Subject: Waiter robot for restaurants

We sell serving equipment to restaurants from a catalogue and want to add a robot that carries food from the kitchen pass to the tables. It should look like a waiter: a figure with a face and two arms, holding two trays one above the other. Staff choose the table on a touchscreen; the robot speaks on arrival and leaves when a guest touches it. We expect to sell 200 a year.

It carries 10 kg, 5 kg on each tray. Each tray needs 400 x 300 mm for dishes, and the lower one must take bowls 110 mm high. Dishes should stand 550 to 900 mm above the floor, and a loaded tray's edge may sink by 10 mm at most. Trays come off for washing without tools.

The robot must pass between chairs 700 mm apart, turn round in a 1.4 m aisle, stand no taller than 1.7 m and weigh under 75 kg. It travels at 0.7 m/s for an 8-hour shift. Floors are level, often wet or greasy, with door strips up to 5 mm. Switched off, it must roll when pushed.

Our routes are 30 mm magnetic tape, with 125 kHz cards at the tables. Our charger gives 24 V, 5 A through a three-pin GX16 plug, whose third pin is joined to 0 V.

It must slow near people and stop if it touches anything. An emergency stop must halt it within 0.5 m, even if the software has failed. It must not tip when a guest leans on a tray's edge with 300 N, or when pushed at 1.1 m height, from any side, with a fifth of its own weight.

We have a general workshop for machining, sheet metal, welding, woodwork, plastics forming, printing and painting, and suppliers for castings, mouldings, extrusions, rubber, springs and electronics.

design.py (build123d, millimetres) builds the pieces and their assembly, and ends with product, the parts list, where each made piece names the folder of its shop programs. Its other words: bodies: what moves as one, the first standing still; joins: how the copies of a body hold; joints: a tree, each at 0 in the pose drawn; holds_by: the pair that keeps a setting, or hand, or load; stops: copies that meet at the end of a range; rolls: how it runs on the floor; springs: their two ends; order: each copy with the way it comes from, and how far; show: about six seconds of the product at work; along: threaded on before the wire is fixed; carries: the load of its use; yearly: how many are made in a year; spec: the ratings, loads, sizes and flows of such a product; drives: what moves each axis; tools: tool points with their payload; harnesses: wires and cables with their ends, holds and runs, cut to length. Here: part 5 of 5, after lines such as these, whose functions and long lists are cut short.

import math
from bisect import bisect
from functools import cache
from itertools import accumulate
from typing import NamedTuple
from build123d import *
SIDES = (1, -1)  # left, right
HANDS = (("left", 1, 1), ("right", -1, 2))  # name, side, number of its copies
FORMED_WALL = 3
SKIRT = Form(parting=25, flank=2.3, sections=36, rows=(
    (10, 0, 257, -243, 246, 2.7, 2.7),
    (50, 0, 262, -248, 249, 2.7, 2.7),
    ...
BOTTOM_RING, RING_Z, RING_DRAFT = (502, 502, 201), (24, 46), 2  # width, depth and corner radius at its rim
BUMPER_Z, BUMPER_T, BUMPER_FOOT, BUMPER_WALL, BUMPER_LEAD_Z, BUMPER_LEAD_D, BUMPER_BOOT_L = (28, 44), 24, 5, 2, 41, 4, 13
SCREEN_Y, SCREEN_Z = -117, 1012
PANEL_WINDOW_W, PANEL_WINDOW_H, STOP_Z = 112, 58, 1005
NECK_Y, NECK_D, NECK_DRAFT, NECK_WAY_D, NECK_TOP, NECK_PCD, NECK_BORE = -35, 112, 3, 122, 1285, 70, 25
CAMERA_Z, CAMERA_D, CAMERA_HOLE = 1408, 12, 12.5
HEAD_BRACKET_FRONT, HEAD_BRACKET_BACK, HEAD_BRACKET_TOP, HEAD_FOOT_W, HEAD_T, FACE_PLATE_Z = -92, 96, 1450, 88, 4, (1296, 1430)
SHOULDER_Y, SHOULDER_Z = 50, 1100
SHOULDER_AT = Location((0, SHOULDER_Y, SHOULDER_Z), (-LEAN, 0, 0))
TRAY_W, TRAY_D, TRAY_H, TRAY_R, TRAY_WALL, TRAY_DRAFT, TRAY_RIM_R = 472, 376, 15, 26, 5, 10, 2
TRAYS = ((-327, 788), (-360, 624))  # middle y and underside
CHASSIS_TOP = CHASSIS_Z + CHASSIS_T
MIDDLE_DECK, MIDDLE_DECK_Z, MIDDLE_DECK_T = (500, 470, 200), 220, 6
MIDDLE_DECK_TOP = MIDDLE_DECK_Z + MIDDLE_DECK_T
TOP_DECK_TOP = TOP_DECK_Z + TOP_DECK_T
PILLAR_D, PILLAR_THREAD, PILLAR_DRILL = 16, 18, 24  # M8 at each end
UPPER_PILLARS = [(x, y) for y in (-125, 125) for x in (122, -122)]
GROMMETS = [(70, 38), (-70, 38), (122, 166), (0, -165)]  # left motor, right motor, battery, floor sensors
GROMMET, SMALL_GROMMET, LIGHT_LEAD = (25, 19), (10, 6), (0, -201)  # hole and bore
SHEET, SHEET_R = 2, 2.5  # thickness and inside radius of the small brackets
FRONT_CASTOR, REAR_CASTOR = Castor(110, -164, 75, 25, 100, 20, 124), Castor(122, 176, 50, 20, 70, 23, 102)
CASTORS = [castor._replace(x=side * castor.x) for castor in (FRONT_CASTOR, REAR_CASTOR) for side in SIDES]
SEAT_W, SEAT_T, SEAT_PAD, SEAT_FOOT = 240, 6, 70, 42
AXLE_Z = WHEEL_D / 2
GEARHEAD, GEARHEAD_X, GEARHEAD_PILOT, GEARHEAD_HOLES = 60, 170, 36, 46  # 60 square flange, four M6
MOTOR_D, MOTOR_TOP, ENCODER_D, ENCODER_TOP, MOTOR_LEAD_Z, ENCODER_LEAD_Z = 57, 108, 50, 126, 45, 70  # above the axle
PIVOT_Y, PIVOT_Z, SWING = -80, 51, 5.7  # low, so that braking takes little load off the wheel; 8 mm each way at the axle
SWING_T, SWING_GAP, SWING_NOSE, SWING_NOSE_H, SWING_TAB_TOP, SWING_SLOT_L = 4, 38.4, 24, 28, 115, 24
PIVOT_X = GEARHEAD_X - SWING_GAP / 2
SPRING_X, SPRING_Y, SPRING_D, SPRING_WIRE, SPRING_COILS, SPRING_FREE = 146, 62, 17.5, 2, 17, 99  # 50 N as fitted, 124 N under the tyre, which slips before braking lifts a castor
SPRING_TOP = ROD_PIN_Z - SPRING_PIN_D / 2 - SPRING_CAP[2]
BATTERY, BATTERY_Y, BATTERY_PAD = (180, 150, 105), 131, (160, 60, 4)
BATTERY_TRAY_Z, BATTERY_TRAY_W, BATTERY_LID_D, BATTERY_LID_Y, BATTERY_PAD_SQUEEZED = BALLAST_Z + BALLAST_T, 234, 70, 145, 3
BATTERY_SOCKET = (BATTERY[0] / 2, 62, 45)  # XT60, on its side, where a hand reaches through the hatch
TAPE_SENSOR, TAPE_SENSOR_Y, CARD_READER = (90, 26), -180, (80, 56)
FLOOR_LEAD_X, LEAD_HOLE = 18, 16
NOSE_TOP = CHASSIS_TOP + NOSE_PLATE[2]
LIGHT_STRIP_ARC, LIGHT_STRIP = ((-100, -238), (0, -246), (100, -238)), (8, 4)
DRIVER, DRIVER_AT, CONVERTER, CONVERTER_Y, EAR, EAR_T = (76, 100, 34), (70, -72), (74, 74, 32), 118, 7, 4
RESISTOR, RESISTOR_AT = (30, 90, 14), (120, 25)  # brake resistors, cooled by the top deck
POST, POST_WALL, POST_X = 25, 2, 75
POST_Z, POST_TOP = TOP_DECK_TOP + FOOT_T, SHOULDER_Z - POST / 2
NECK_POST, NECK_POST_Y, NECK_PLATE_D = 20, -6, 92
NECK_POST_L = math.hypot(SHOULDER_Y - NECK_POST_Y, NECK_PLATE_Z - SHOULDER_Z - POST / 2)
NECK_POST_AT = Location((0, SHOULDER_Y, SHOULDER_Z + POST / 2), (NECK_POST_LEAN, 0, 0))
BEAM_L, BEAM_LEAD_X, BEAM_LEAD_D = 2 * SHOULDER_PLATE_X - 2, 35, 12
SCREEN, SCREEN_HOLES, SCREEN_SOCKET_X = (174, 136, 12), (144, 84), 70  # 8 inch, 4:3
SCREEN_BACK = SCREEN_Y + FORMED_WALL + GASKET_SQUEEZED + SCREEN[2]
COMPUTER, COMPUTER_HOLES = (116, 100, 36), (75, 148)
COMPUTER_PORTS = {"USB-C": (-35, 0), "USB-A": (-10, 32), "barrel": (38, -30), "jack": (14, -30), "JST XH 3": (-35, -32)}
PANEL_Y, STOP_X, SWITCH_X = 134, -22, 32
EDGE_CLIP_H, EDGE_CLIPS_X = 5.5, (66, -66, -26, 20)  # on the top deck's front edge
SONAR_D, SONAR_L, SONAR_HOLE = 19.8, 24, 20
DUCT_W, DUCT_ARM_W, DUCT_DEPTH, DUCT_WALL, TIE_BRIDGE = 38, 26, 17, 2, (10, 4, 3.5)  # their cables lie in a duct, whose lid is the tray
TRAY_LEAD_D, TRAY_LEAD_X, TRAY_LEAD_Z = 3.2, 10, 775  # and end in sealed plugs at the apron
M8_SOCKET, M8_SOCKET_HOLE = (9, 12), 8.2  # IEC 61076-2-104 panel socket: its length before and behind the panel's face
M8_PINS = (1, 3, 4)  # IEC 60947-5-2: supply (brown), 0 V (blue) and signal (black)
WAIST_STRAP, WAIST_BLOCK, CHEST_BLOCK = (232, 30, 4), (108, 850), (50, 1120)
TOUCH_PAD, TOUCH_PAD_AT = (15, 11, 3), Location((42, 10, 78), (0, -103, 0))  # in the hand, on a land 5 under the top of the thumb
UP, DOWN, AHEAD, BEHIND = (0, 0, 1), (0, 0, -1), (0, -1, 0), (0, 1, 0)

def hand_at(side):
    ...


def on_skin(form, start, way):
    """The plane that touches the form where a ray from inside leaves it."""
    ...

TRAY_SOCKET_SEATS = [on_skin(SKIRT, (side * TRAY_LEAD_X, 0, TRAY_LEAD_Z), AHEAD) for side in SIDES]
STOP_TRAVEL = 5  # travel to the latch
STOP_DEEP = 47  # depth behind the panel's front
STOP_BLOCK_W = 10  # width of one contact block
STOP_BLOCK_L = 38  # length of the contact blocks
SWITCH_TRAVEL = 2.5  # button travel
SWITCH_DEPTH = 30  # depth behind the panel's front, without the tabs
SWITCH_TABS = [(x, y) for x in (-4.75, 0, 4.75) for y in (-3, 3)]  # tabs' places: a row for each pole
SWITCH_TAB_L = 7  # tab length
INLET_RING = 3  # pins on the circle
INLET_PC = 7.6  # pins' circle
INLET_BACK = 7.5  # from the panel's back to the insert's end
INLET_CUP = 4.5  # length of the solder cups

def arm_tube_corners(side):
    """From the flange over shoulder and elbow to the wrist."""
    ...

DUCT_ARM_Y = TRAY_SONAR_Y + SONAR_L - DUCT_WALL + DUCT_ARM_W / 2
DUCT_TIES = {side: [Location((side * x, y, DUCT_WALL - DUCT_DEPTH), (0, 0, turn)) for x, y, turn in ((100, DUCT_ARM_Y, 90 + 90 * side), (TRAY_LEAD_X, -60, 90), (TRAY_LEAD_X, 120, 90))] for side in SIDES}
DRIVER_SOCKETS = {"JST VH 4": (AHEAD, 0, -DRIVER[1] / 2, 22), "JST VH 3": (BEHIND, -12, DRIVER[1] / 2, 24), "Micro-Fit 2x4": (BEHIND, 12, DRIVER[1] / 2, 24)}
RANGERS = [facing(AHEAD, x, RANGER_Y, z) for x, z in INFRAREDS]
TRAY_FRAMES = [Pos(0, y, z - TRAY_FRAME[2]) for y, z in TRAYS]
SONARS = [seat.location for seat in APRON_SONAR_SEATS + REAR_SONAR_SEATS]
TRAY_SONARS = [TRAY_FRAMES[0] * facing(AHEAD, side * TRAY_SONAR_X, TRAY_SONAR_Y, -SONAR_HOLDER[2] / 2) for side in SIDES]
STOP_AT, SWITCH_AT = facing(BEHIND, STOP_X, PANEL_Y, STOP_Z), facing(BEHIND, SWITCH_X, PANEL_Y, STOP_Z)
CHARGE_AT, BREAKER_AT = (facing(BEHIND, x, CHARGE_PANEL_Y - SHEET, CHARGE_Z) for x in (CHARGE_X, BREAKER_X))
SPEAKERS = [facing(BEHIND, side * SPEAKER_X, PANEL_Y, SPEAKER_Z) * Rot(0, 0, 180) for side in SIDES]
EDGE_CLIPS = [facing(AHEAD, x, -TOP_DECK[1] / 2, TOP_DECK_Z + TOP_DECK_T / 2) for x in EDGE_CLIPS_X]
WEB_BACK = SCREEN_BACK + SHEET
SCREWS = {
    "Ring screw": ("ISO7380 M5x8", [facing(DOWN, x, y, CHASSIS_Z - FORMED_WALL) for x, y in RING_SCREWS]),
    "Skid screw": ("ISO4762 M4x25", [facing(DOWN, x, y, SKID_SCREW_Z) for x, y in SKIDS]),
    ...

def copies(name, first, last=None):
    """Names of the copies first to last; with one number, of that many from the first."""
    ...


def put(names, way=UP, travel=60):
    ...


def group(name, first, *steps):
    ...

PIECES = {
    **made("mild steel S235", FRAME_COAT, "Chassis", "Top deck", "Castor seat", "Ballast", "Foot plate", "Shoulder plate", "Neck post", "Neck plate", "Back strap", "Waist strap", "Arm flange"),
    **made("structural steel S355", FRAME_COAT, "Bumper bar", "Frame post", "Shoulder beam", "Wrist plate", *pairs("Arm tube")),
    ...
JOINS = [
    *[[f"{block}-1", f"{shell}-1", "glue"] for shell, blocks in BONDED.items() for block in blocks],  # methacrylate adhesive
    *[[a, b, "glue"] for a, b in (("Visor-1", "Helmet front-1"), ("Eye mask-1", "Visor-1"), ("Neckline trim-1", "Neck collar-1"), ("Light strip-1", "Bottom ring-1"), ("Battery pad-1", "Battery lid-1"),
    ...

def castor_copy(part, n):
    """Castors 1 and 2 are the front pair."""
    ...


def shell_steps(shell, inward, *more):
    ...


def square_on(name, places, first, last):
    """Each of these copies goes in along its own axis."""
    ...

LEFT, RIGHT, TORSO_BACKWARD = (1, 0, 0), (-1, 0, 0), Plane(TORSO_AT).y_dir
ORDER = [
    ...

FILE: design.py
    *[group(f"{hand} guard", f"Side guard {hand}-1", put(copies("Clinch nut", 4 * n - 3, 4 * n), DOWN, 200)) for hand, _, n in HANDS],
    group("carrier", "Tray upright-1", put(copies("Clinch nut", 9, 10), RIGHT), put(copies("Clinch nut", 11, 12), LEFT), put("@left guard", LEFT, 100), put("@right guard", RIGHT, 100),
          put(copies("Upright screw", 2), LEFT), put(copies("Upright screw", 3, 4), RIGHT)),
    put("@carrier", AHEAD, 300), put(copies("Wrist screw", 2), RIGHT), put(copies("Wrist screw", 3, 4), LEFT),
    group("sonar duct", "Sonar holder-1", put(copies("Tray sensor", 2), AHEAD)),
    group("upper frame", "Tray frame-1", put("@sonar duct", DOWN), put(copies("Holder screw", 6), DOWN)),
    put("Tray frame-2", AHEAD, 400), put(copies("Frame screw", 5, 8), UP, 100), put("@upper frame", AHEAD, 400), put(copies("Frame screw", 4), UP, 750),
    *[step for n in (1, 2) for step in (group(f"tray {n}", f"Tray-{n}", put(copies("Tray post", 4 * n - 3, 4 * n))), put(f"@tray {n}", AHEAD, 420),
                                        put(copies("Tray screw", 4 * n - 3, 4 * n), DOWN, 100))],
    shell_steps("Skirt back", AHEAD, *square_on("Ultrasonic sensor", SONARS, 5, 6)), put("@skirt back", BEHIND, 300), put(["Shell screw-1", "Shell screw-8"], BEHIND, 220),
    shell_steps("Battery hatch", AHEAD), put("@battery hatch", BEHIND, 100), put(copies("Shell screw", 4, 5), BEHIND, 100),
    shell_steps("Torso back", -TORSO_BACKWARD), put("@torso back", BEHIND, 280), put(copies("Shell screw", 6, 7), BEHIND, 150),
    *square_on("Seam screw", SCREWS["Seam screw"][1], 1, 14),
]


# ---------------------------------------------------------------- wiring

# Rails: 24 V 20 Ah pack, through the 15 A breaker to the main board (harness Power). The 5 A charger feeds it through a fuse and a diode there, so the inlet's pins are dead.
#   The fuses on the pack's side are 32 V blades: 7.5 A for the charger and for each driver, 3 A for the control.
#   Drives, 24 V: a main relay with precharge, then a fuse and a relay for each driver (Drive), 3.3 A rated and 6.6 A peak; three phases (Motor), Hall sensors and encoder (Encoder).
#   Control, 24 V, through one pole of the power switch (Switches): converter and 5 V of the main board.
#   Sensors, 24 V, behind a 0.75 A 60 V self-resetting fuse: tape sensor, card reader and light (Floor), obstacle sensors (Rangers, Apron, Tray, Tray sensor).
#   12 V 5 A from the converter (Converter), up to the chest board (Loom): computer (RS-232) with screen and camera, Eyes, 5 V 1 A for the serial line and the hand sensor (Touch),
#   and 5 V 3 A for the amplifier alone (Speakers).
# Stop: one contact lies in the coils of all three relays. The other clears a latch, as do the charger's pilot pin and a bumper that is pressed or cut off (Bumper).
#   The latch holds the drive relays out, whatever the controller does, until the cause has gone and the robot's hand is touched. The controller reads the latch and both drive rails back.
#   A dropped relay lays 6.8 ohm across its driver (Brake), so that the motor brakes without power or firmware: about 0.3 m from 0.7 m/s.
#   The resistors return through the power switch's other pole: switched off, the robot rolls freely.
# Drivers and floor sensors share a CAN bus. It works on level floors and is pushed by hand when off, so the motors have no holding brakes.
# Ground meets the frame at one standoff of the main board, and goes on through bare screw seats.


def socket(board, ref, **more):
    return {"board": board, "ref": ref, **more}


def end(on, by, at, out, row=LEFT, **more):
    return {"on": on, "by": by, "at": list(at), "out": list(out), "row": list(row), **more}


def tie(to, at, along=UP):
    return {"tie": to, "at": list(at), "along": list(along)}


def fork(at, along=UP):
    return {"at": list(at), "along": list(along)}


def taped(on, at, along):
    return {"by": "tape", "on": on, **fork(at, along)}


def covered(cover, *via):
    return {"via": list(via), "cover": cover}


def numbered(cores, pins):
    return zip(pins, cores) if pins else enumerate(cores, 1)


def wires(start, finish, cores, first=1, pins=None):
    """Wires from pin `first` onward of one end to `pins`, or pin 1 onward, of the other; a core is (net, size and colour, amps)."""
    return [[net, f"{start}.{k}", f"{finish}.{pin}", wire, amps] for k, (pin, (net, wire, amps)) in enumerate(numbered(cores, pins), first)]


def cable(kind, d, nets, colours, amps, pins=None):
    cores = [[net, str(pin), str(pin), colour, amps] for pin, (net, colour) in numbered(zip(nets.split(), colours.split()), pins)]
    return [{"kind": kind, "d": d, "from": "a", "to": "b", "cores": cores}]


def lead(name, after, a, b, *via, cover=None, **rest):
    """A harness with two ends."""
    return {"name": name, "after": after, "ends": {"a": a, "b": b}, "runs": [covered(cover, "a", *via, "b") if cover else ["a", *via, "b"]], **rest}


def driver_end(n, side, kind):
    way, x, y, z = DRIVER_SOCKETS[kind]
    return end(f"Servo driver-{n}", kind, (side * DRIVER_AT[0] + x, DRIVER_AT[1] + y, MIDDLE_DECK_TOP + z), way)


def computer_end(kind):
    x, z = COMPUTER_PORTS[kind]
    return end("Computer-1", kind, (x, WEB_BACK + COMPUTER[2], SCREEN_Z + z), BEHIND)


def post_ties(n, side, heights):
    return {f"post {k}": tie(f"Frame post-{n}", (side * POST_X, SHOULDER_Y - POST / 2 - 3.2, z)) for k, z in enumerate(heights, 1)}


def deck_tie(n):
    return tie(f"Edge clip-{n}", (EDGE_CLIPS[n - 1] * Pos(0, 0, EDGE_CLIP_H + 2.7)).position, DOWN)


def foot_tie(n, side, along):
    return tie(f"Frame post-{n}", (side * (POST_X - POST / 2 - 3.4), SHOULDER_Y, POST_Z + 40), along)


def pillar_tie(n, z):
    x, y = UPPER_PILLARS[n - 1]
    return tie(f"Upper pillar-{n}", (x, y + math.copysign(PILLAR_D / 2 + 2.4, y), z), DOWN)


def sonar_ends(numbers):
    return {f"sonar {n}": end(f"Ultrasonic sensor-{n}", "JST PH 3", back.origin, -back.z_dir, back.x_dir, keyed="numbered sleeves")
            for n, back in ((n, Plane(SONARS[n - 1]).offset(-SONAR_L)) for n in numbers)}


def sonar_wires(numbers, first=1, pins=None):
    return [wire for k, n in enumerate(numbers) for wire in wires("board", f"sonar {n}", [*SUPPLY_24, (f"RANGE{n}", "AWG26 black", 0.01)], first + 3 * k, pins)]


def tray_sensor_lead(hand, side, n):
    ties = {f"duct {k}": tie("Sonar holder-1", (TRAY_FRAMES[0] * bridge * Pos(0, 0, TIE_BRIDGE[2] + TRAY_LEAD_D / 2 + 0.1)).position, Plane(bridge).x_dir)
            for k, bridge in enumerate(DUCT_TIES[side], 1)}
    return lead(f"Tray sensor {hand}", "Frame screw-4", end(f"Tray sensor-{n}", "lead", Plane(TRAY_SONARS[n - 1]).offset(-SONAR_L).origin, BEHIND),
                end(f"Tray socket-{n}", "M8 3", TRAY_SOCKET_SEATS[n - 1].offset(M8_SOCKET[0]).origin, AHEAD, keyed="each lies tied before its own socket"),
                61, "duct 1", 135, [side * 2 * TRAY_LEAD_X, TRAYS[0][0] + DUCT_ARM_Y + TRAY_LEAD_X, TRAY_LEAD_Z - 2], "duct 2", 181, "duct 3", 57, holds=ties, cables=cable("3x0.14 PUR cable", TRAY_LEAD_D, f"SENSORS GND RANGE{n + 6}", "brown blue black", 0.02, M8_PINS))


def drive_harnesses(hand, side, n):
    motor_end = lambda z: end(f"Gearmotor-{n}", "lead", (side * (GEARHEAD_X - GEARHEAD - 4), 0, AXLE_Z + z), (-side, 0, 0), BEHIND)
    x, y = GROMMETS[n - 1]
    return [
        lead(f"Motor {hand}", "Unit screw-10", motor_end(MOTOR_LEAD_Z), driver_end(n, side, "JST VH 3"), 220, [side * 56, 20, 165], [x - 4, y, MIDDLE_DECK_Z], [x - 9, y - 22, 252], cover="sleeve",
             wires=wires("a", "b", [(phase, f"AWG18 silicone {colour}", 3.3) for phase, colour in zip("UVW", ("yellow", "green", "blue"))])),
        lead(f"Encoder {hand}", "Unit screw-10", motor_end(ENCODER_LEAD_Z), driver_end(n, side, "Micro-Fit 2x4"), 185, [x + 4, y, MIDDLE_DECK_Z], [x + 9, y - 25, 256],
             cables=cable("7x0.08 screened cable", 4.2, "+5V 0V A B HU HV HW", "red black white brown yellow green blue", 0.1)),
        lead(f"Brake {hand}", BASE_WIRED, socket(MAIN, f"J{n + 12}"),
             end(f"Brake resistor-{n}", "lead", (side * (RESISTOR_AT[0] - 9), RESISTOR_AT[1] - RESISTOR[1] / 2, TOP_DECK_TOP + 9), AHEAD), 125, [side * 100, -85, 412], cover="twisted",
             wires=wires("a", "b", [(net, "AWG20 silicone white", 2) for net in (f"BRAKE_{hand[0].upper()}", "BRAKES")])),
        lead(f"Drive {hand}", BASE_WIRED, socket(MAIN, f"J{n + 1}"), driver_end(n, side, "JST VH 4"), 95, [side * 69, -141, 418], "deck", 140, [side * 68, -152, 270],
             holds={"deck": deck_tie(n)}, cover="twisted",
             wires=wires("a", "b", [(f"DRIVE_{hand[0].upper()}", "AWG18 silicone red", 3.3), ("GND", "AWG18 silicone black", 3.3), ("CANH", "AWG22 yellow", 0.1), ("CANL", "AWG22 green", 0.1)]))]


MAIN, CHEST, ALIKE = "Main board-1", "Chest board-1", "wired alike, so that either plug suits"
BASE_WIRED, BODY_WIRED, HEAD_WIRED = "Board screw-6", "Bracket nut-8", "Neck screw-4"
POST_TIES_Z = (450, 532, 664, 800)
SUPPLY_24 = [("SENSORS", "AWG26 brown", 0.1), ("GND", "AWG26 blue", 0.1)]
CAN_SENSOR = [*SUPPLY_24, ("CANH", "AWG26 yellow", 0.1), ("CANL", "AWG26 green", 0.1)]
BUMPER_CORES, BUMPER_PLUG = [("BUMPER", "AWG26 white", 0.01), ("GND", "AWG26 blue", 0.01)], (-18, -203, NOSE_TOP + 3)
PACK_END = end("Battery-1", "XT60", Vector(BATTERY_SOCKET) + (0, BATTERY_Y, BATTERY_TRAY_Z + SHEET), LEFT, UP)
INLET_CUPS = CHARGE_AT * Pos(0, 0, -INLET_BACK - INLET_CUP)
SWITCH_TIPS = SWITCH_AT * Pos(0, 0, -SWITCH_DEPTH - SWITCH_TAB_L)
STOP_TERMINALS = [end("Stop contacts-1", "ferrule", (STOP_X, PANEL_Y + 8 - STOP_DEEP, STOP_Z + way * STOP_BLOCK_L / 2), (0, 0, way), pitch=STOP_BLOCK_W) for way in (-1, 1)]
NECK_TIES = [tie("Neck post-1", (NECK_POST_AT * Pos(side * (NECK_POST / 2 + 2.2), 0, NECK_POST_L / 2)).position, Plane(NECK_POST_AT).z_dir) for side in SIDES]
TOUCH_CORES = [("+5V", "AWG28 red", 0.01), ("GND", "AWG28 black", 0.01), ("TOUCH", "AWG28 grey", 0.01)]
TOUCH_LEAD, WRIST_PLUG = Plane(hand_at(1) * TOUCH_PAD_AT).offset(TOUCH_PAD[2]), (261, -300, 806)
ARM_CORNERS = [(SHOULDER_AT * Pos(corner)).position for corner in arm_tube_corners(1)]
ARM_WAY = [list(a + (b - a) * share) for a, b, shares in zip(ARM_CORNERS, ARM_CORNERS[1:], ((0, 0.5), (0.1, 0.9), (0.1, 1))) for share in shares]

HARNESSES = [
    *[harness for hand in HANDS for harness in drive_harnesses(*hand)],

    {"name": "Power", "after": BASE_WIRED,
     "ends": {"pack": PACK_END, "board": socket(MAIN, "J1"), "charge": socket(MAIN, "J10"),
              "breaker": end("Breaker-1", "spade 6.3", (BREAKER_AT * Pos(0, 0, -40)).position, AHEAD, pitch=16),
              "inlet": end("Charge socket pins-1", "solder", INLET_CUPS.position, AHEAD,
                           pins={str(n): list((INLET_CUPS * spot).position) for n, spot in enumerate(PolarLocations(INLET_PC / 2, INLET_RING, 90 + 180 / INLET_RING), 1)})},
     "holds": {"pillar": tie("Upper pillar-3", Vector(UPPER_PILLARS[2]) + (0, PILLAR_D / 2 + 3.6, 280)), "above": fork((82, 128, 322), RIGHT), "post": foot_tie(1, 1, UP)},
     "runs": [covered("sleeve", "pack", 160, [*GROMMETS[2], 200], [*GROMMETS[2], MIDDLE_DECK_Z], "pillar", 64, "above"), ["above", 95, "breaker"], ["above", 180, [-10, 150, 305], "inlet"],
              ["above", 175, [36, 85, 330], [34, SHOULDER_Y + 5, POST_Z], "post", 185, [25, -15, 452], "board"], ["post", 170, [62, -10, 445], "charge"]],
     "wires": [["GND", "pack.1", "board.1", "AWG14 silicone black", 8], ["PACK", "pack.2", "breaker.1", "AWG14 silicone red", 8], ["VBAT", "breaker.2", "board.2", "AWG14 silicone red", 8],
               *wires("charge", "inlet", [("CHARGE", "AWG18 silicone red", 5), ("GND", "AWG18 silicone black", 5), ("PILOT", "AWG22 white", 0.01)])]},  # the charger's plug joins PILOT to GND
    lead("Converter", BASE_WIRED, socket(MAIN, "J4"), end("Converter-1", "lead", (-22, CONVERTER_Y - CONVERTER[1] / 2, MIDDLE_DECK_TOP + 14), AHEAD), 160, [-40, 0, 440], "post", 215, [-37, SHOULDER_Y, POST_Z], [-28, 45, 265],
         holds={"post": foot_tie(2, -1, DOWN)}, cover="sleeve",
         wires=wires("a", "b", [("+24V", "AWG22 red", 1.3), ("GND", "AWG22 black", 1.3), ("+12V", "AWG22 yellow", 2.3), ("GND", "AWG22 black", 2.3)])),
    {"name": "Floor", "after": BASE_WIRED,
     "ends": {"board": socket(MAIN, "J5", fitted_in_place=True), "tape": end("Tape sensor-1", "JST PH 4", (FLOOR_LEAD_X, TAPE_SENSOR_Y, CHASSIS_TOP), UP, keyed=ALIKE),
              "card": end("Card reader-1", "JST PH 4", (-FLOOR_LEAD_X, 0, CHASSIS_TOP), UP, keyed=ALIKE),
              "light": end("Light strip-1", "solder", (0, LIGHT_STRIP_ARC[1][1] + LIGHT_STRIP[0] / 2, 21.6), BEHIND),
              "bumper": end("Nose plate-1", "PicoBlade 2", BUMPER_PLUG, BEHIND, mates="Bumper.b")},
     "holds": {"deck": deck_tie(3), "below": fork((*GROMMETS[3], 165), DOWN), "nose": fork((*GROMMETS[3], 88), DOWN),
               "seat": taped("Front castor seat-1", (0, -122, FRONT_CASTOR.height + SEAT_T + 1.8), BEHIND)},
     "runs": [covered("braid", "board", 80, [-26, -141, 410], "deck", 210, [*GROMMETS[3], MIDDLE_DECK_Z], "below", 80, "nose"), covered("braid", "below", 85, "seat", 165, [-8, -50, 95], "card"),
              ["nose", 65, "tape"], ["nose", 75, "bumper"], ["nose", 118, [*LIGHT_LEAD, NOSE_TOP], [0, -208, 21], "light"]],
     "wires": [*wires("board", "tape", CAN_SENSOR), *wires("board", "card", CAN_SENSOR, 5), *wires("board", "light", [("SENSORS", "AWG26 red", 0.1), ("LIGHT", "AWG26 black", 0.1)], 9),
               *wires("board", "bumper", BUMPER_CORES, 12)]},
    lead("Bumper", BASE_WIRED, end("Bumper strip-1", "lead", (0, BUMPER_BOOT_L - BOTTOM_RING[1] / 2, BUMPER_LEAD_Z), BEHIND),
         end("Nose plate-1", "PicoBlade 2", BUMPER_PLUG, AHEAD, mates="Floor.bumper", fitted_in_place=True), 42, wires=wires("a", "b", BUMPER_CORES)),
    {"name": "Rangers", "after": BODY_WIRED,
     "ends": {"board": socket(MAIN, "J6", fitted_in_place=True), **sonar_ends((5, 6)),
              **{f"infrared {n}": end(f"Infrared sensor-{n}", "lead", (place * Pos(0, 0, -20)).position, BEHIND) for n, place in enumerate(RANGERS, 1)}},
     "holds": {"fan": fork((10, -40, 430)), "foot": taped("Foot plate-1", (0, 115, POST_Z + 2.2), BEHIND), **{hand: pillar_tie(n + 2, 330) for hand, _, n in HANDS}},
     "runs": [covered("braid", "board", 50, "fan", 180, [0, 30, 425], "foot"), *[["fan", 125, f"infrared {n}"] for n in (1, 2)],
              *[covered("sleeve", "foot", 190, [side * 45, 162, 360], hand, 145, [side * 90, 160, 272], f"sonar {n + 4}") for hand, side, n in HANDS]],
     "wires": [*[wire for n in (1, 2) for wire in wires("board", f"infrared {n}", [*SUPPLY_24, ("NEAR", "AWG26 black", 0.01)], 3 * n - 2)], *sonar_wires((5, 6), 7)]},
    {"name": "Apron", "after": BODY_WIRED,
     "ends": {"board": socket(MAIN, "J11"), **sonar_ends(range(1, 5))},
     "holds": {"deck": deck_tie(4), **{hand: pillar_tie(n, 315) for hand, _, n in HANDS}},
     "runs": [covered("braid", "board", 85, [20, -141, 410], "deck"), covered("sleeve", "deck", 145, "left"), covered("sleeve", "deck", 185, "right"),
              *[[hand, 130, f"sonar {n + k}"] for hand, _, n in HANDS for k in (0, 2)]],
     "wires": sonar_wires(range(1, 5))},
    {"name": "Tray", "after": "Shell screw-3",  # it comes away with the apron
     "ends": {"board": socket(MAIN, "J12"),
              **{f"sonar {n + 6}": end(f"Tray socket-{n}", "lead", seat.offset(-M8_SOCKET[1]).origin, BEHIND) for n, seat in enumerate(TRAY_SOCKET_SEATS, 1)}},
     "holds": {**{name: taped("Apron-1", on_skin(SKIRT, (-62, 0, z), AHEAD).offset(-FORMED_WALL - 2.4).origin, UP) for name, z in (("low", 530), ("high", 675))},
               "fan": fork((-25, -72, TRAY_LEAD_Z - 20), (1, 0, 1))},
     "runs": [covered("sleeve", "board", 180, "low", 148, "high", 105, "fan"), ["fan", 62, "sonar 7"], ["fan", 48, "sonar 8"]],
     "wires": sonar_wires((7, 8), pins=M8_PINS)},
    *[tray_sensor_lead(*hand) for hand in HANDS],
    {"name": "Switches", "after": BODY_WIRED,
     "ends": {"board": socket(MAIN, "J7"), "stop in": STOP_TERMINALS[0], "stop out": STOP_TERMINALS[1],
              "switch": end("Power switch-1", "solder", (SWITCH_TIPS * Pos(SWITCH_TABS[0][0] / 2, 0)).position, AHEAD,
                            pins={pin: list((SWITCH_TIPS * Pos(tab)).position) for pin, tab in zip("1324", SWITCH_TABS)})},
     "holds": {**post_ties(2, -1, (*POST_TIES_Z, 900)), "fan": fork((-30, 58, 950))},
     "runs": [covered("braid", "board", 130, "post 1", 83, "post 2", 134, "post 3", 138, "post 4", 106, [-POST_X, 28, WAIST_BLOCK[1]], "post 5", 80, "fan"), ["fan", 55, "stop in"],
              ["fan", 135, [-24, 72, 1042], "stop out"], ["fan", 110, [10, 66, 998], "switch"]],
     "wires": [*wires("board", "switch", [("BRAKES", "AWG20 grey", 4), ("GND", "AWG20 black", 4), ("FUSED", "AWG22 red", 1.7), ("+24V", "AWG22 orange", 1.7)]),
               ["+24V", "board.5", "stop in.1", "AWG22 brown", 0.1], ["COIL", "board.6", "stop out.1", "AWG22 violet", 0.1],
               ["STOPPED", "board.7", "stop in.2", "AWG22 white", 0.01], ["GND", "board.8", "stop out.2", "AWG22 black", 0.01]]},
    lead("Loom", BODY_WIRED, socket(MAIN, "J8"), socket(CHEST, "J1"), 130, "post 1", 83, "post 2", 134, "post 3", 138, "post 4", 165, [45, -25, 860],
         holds=post_ties(1, 1, POST_TIES_Z), cover="braid",
         wires=wires("a", "b", [("+12V", "AWG22 yellow", 2.3), ("GND", "AWG22 black", 2.3), ("EYES", "AWG26 blue", 0.2), ("TOUCH", "AWG26 grey", 0.01), ("TXD", "AWG26 white", 0.01),
                                ("RXD", "AWG26 green", 0.01), ("GND", "AWG26 black", 0.01)])),
    lead("Computer supply", "Screen screw-8", socket(CHEST, "J2"), computer_end("barrel"), 130, [37, -12, 945], cables=cable("2x0.5 cable", 4, "+12V GND", "red black", 1.5)),
    lead("Serial", "Screen screw-8", socket(CHEST, "J3"), computer_end("JST XH 3"), 100, [-35, -42, 945], cover="twisted",
         wires=wires("a", "b", [("TX232", "AWG26 white", 0.01), ("RX232", "AWG26 green", 0.01), ("GND", "AWG26 black", 0.01)])),
    lead("Sound", "Screen screw-8", socket(CHEST, "J4"), computer_end("jack"), 140, [13, -12, 945], cables=cable("3x0.14 screened cable", 3.4, "LEFT RIGHT GND", "white red black", 0.01)),
    lead("Screen", "Screen screw-8", computer_end("USB-C"), end("Touchscreen-1", "USB-C", (SCREEN_SOCKET_X, SCREEN_BACK, SCREEN_Z), BEHIND), 190, [15, 0, SCREEN_Z],
         cables=[{"kind": "USB cable", "d": 4, "from": "a", "to": "b", "amps": 0.8}]),
    {"name": "Speakers", "after": BODY_WIRED,
     "ends": {"board": socket(CHEST, "J5"), **{hand: end(f"Speaker terminals-{n}", "solder", (SPEAKERS[n - 1] * Pos(0, -17.3, -9.5)).position, (0, -0.6, -0.8), pitch=6) for hand, _, n in HANDS}},
     "holds": {"strap": tie("Waist strap-1", (-25, SHOULDER_Y - POST / 2 - 2, WAIST_BLOCK[1] + WAIST_STRAP[1] / 2 + 2.6), LEFT), "fan": fork((0, 80, 880), BEHIND)},
     "runs": [covered("sleeve", "board", 135, "strap", 65, "fan"), *[covered("twisted", "fan", 70, hand) for hand, _, _ in HANDS]],
     "wires": wires("board", "left", [("L+", "AWG24 red", 0.6), ("L-", "AWG24 black", 0.6)]) + wires("board", "right", [("R-", "AWG24 black", 0.6), ("R+", "AWG24 white", 0.6)], 3)},
    lead("Hand", "Hand screw-1", end("Touch sensor-1", "lead", TOUCH_LEAD.origin, TOUCH_LEAD.z_dir), end("Wrist plate-1", "PicoBlade 3", WRIST_PLUG, AHEAD, UP, mates="Touch.b"), 60, [258, -322, 810],
         wires=wires("a", "b", TOUCH_CORES)),
    lead("Touch", "Shoulder screw-4", socket(CHEST, "J7"), end("Wrist plate-1", "PicoBlade 3", WRIST_PLUG, BEHIND, UP, mates="Hand.b"),
         150, "post 1", 139, "post 2", 820, [BEAM_LEAD_X, 26, SHOULDER_Z - 4], [BEAM_LEAD_X + 3, SHOULDER_Y - 4, SHOULDER_Z], *ARM_WAY, holds=post_ties(1, 1, (940, 1075)), cover="twisted",
         wires=wires("a", "b", TOUCH_CORES)),
    {"name": "Eyes", "after": HEAD_WIRED,
     "ends": {"board": socket(CHEST, "J6"), **{hand: socket(f"Eye board-{n}", "J1", keyed=ALIKE) for hand, _, n in HANDS}},
     "holds": {"neck": NECK_TIES[1], "fan": fork((0, NECK_Y - 14, NECK_TOP + 25))},
     "runs": [covered("sleeve", "board", 365, [-62, -30, 930], [-55, 10, 1080], "neck", 150, [-5, NECK_Y, NECK_TOP - 4], "fan"), *[["fan", 80, hand] for hand, _, _ in HANDS]],
     "wires": [wire for hand, _, n in HANDS for wire in wires("board", hand, [("EYE_SUPPLY", "AWG26 yellow", 0.1), ("EYES", "AWG26 blue", 0.1)], 2 * n - 1)]},
    lead("Camera", HEAD_WIRED, computer_end("USB-A"), end("Camera-1", "JST PH 4", (0, HEAD_BRACKET_FRONT, CAMERA_Z), BEHIND), 190, [8, 10, 1090], "neck", 275, [5, NECK_Y, NECK_TOP - 4], [3, -42, 1375],
         holds={"neck": NECK_TIES[0]}, cables=[{"kind": "USB cable", "d": 3.5, "from": "a", "to": "b", "amps": 0.2}]),
]

product = {
    "name": "Waiter robot with two trays",
    "yearly": 200,
    "pieces": PIECES,
    "bodies": {
        "body": ["Chassis-1"],  # with neck and arms, which are taken to be rigid
        # Each pivot pin floats between its clips, and is counted with its bracket
        **{f"{hand} swing": [f"Swing bracket {hand}-1", f"Gearmotor-{n}", f"Pivot pin-{n}", *copies("Pivot clip", 2 * n - 1, 2 * n), *copies("Gearhead screw", 4 * n - 3, 4 * n)] for hand, _, n in HANDS},
        **{f"{hand} wheel": [f"{name}-{n}" for name in ("Gearmotor shaft", "Wheel key", "Wheel hub", "Tyre", "Wheel washer", "Wheel screw")] for hand, _, n in HANDS},
        **{f"castor {part} {n}": [castor_copy(part, n)] for n in range(1, 5) for part in ("fork", "wheel")},
        "stop head": ["Stop head-1"],
        "power button": ["Power button-1"],
    },
    "joins": JOINS,
    "joints": [
        # The floor holds each sprung wheel at 0; it drops into a dip and rises over a sill
        *[{"name": f"{hand} suspension", "type": "hinge", "on": "body", "moves": f"{hand} swing", "at": [side * PIVOT_X, PIVOT_Y, PIVOT_Z], "axis": LEFT, "range": [-SWING, SWING],
           "holds_by": "load"} for hand, side, _ in HANDS],
        *[{"name": f"{hand} wheel", "type": "hinge", "on": f"{hand} swing", "moves": f"{hand} wheel", "at": [side * GEARHEAD_X, 0, AXLE_Z], "axis": LEFT} for hand, side, _ in HANDS],
        *[{"name": f"castor swivel {n}", "type": "hinge", "on": "body", "moves": f"castor fork {n}", "at": [c.x, c.y, c.height], "axis": UP} for n, c in enumerate(CASTORS, 1)],
        *[{"name": f"castor roll {n}", "type": "hinge", "on": f"castor fork {n}", "moves": f"castor wheel {n}", "at": [c.x, c.y + c.trail, c.d / 2], "axis": LEFT} for n, c in enumerate(CASTORS, 1)],
        {"name": "emergency stop", "type": "slide", "on": "body", "moves": "stop head", "at": [STOP_X, PANEL_Y, STOP_Z], "axis": AHEAD, "range": [0, STOP_TRAVEL]},
        {"name": "power switch", "type": "slide", "on": "body", "moves": "power button", "at": [SWITCH_X, PANEL_Y, STOP_Z], "axis": AHEAD, "range": [0, SWITCH_TRAVEL]},
    ],
    "stops": [{"joint": f"{hand} suspension", "at": way * SWING, "between": [f"Swing bracket {hand}-1", f"{stop}-{n}"]} for hand, _, n in HANDS for way, stop in ((1, "Guide rod"), (-1, "Bump pad"))],
    "springs": [{"copy": f"Spring-{n}", "from": [f"{hand} swing", [side * SPRING_X, SPRING_Y, SWING_TAB_TOP]], "to": ["body", [side * SPRING_X, SPRING_Y, SPRING_TOP]]} for hand, side, n in HANDS],
    # 0.19 N m at 3,000 rpm through 30:1; the gearhead is rated 3 N m. 100 rpm is 0.79 m/s, of which 0.7 is used
    "drives": [{"joint": f"{hand} wheel", "by": [f"Gearmotor-{n}", f"Gearmotor shaft-{n}"], "rated": 3, "peak": 6, "speed": 600, "brake": False} for hand, _, n in HANDS],
    "rolls": {"along": AHEAD, "wheels": [*[[f"{hand} wheel", f"Tyre-{n}"] for hand, _, n in HANDS], *[[f"castor roll {n}", castor_copy("wheel", n)] for n in range(1, 5)]]},
    "tools": [{"on": f"Tray-{n}", "at": [0, y, z + TRAY_WALL], "payload_kg": 5} for n, (y, z) in enumerate(TRAYS, 1)],
    "carries": [{"on": ["Tray-1", "Tray-2"], "newtons": 100}],
    "harnesses": HARNESSES,
    "order": ORDER,
    "show": [{"move": {"power switch": SWITCH_TRAVEL}, "seconds": 0.3}, {"light": True, "seconds": 0.4}, {"move": {"roll": 1000}, "seconds": 2.2}, {"move": {"roll": 1000}, "seconds": 0.7},
             {"move": {"roll": 880, **{f"castor swivel {n}": 180 for n in range(1, 5)}}, "seconds": 0.6}, {"move": {"roll": 0}, "seconds": 2}],
    "spec": {"size": [None, None, 1507], "grams": 58000, "volts": 24, "watts": 50, "run_hours": 8},
}
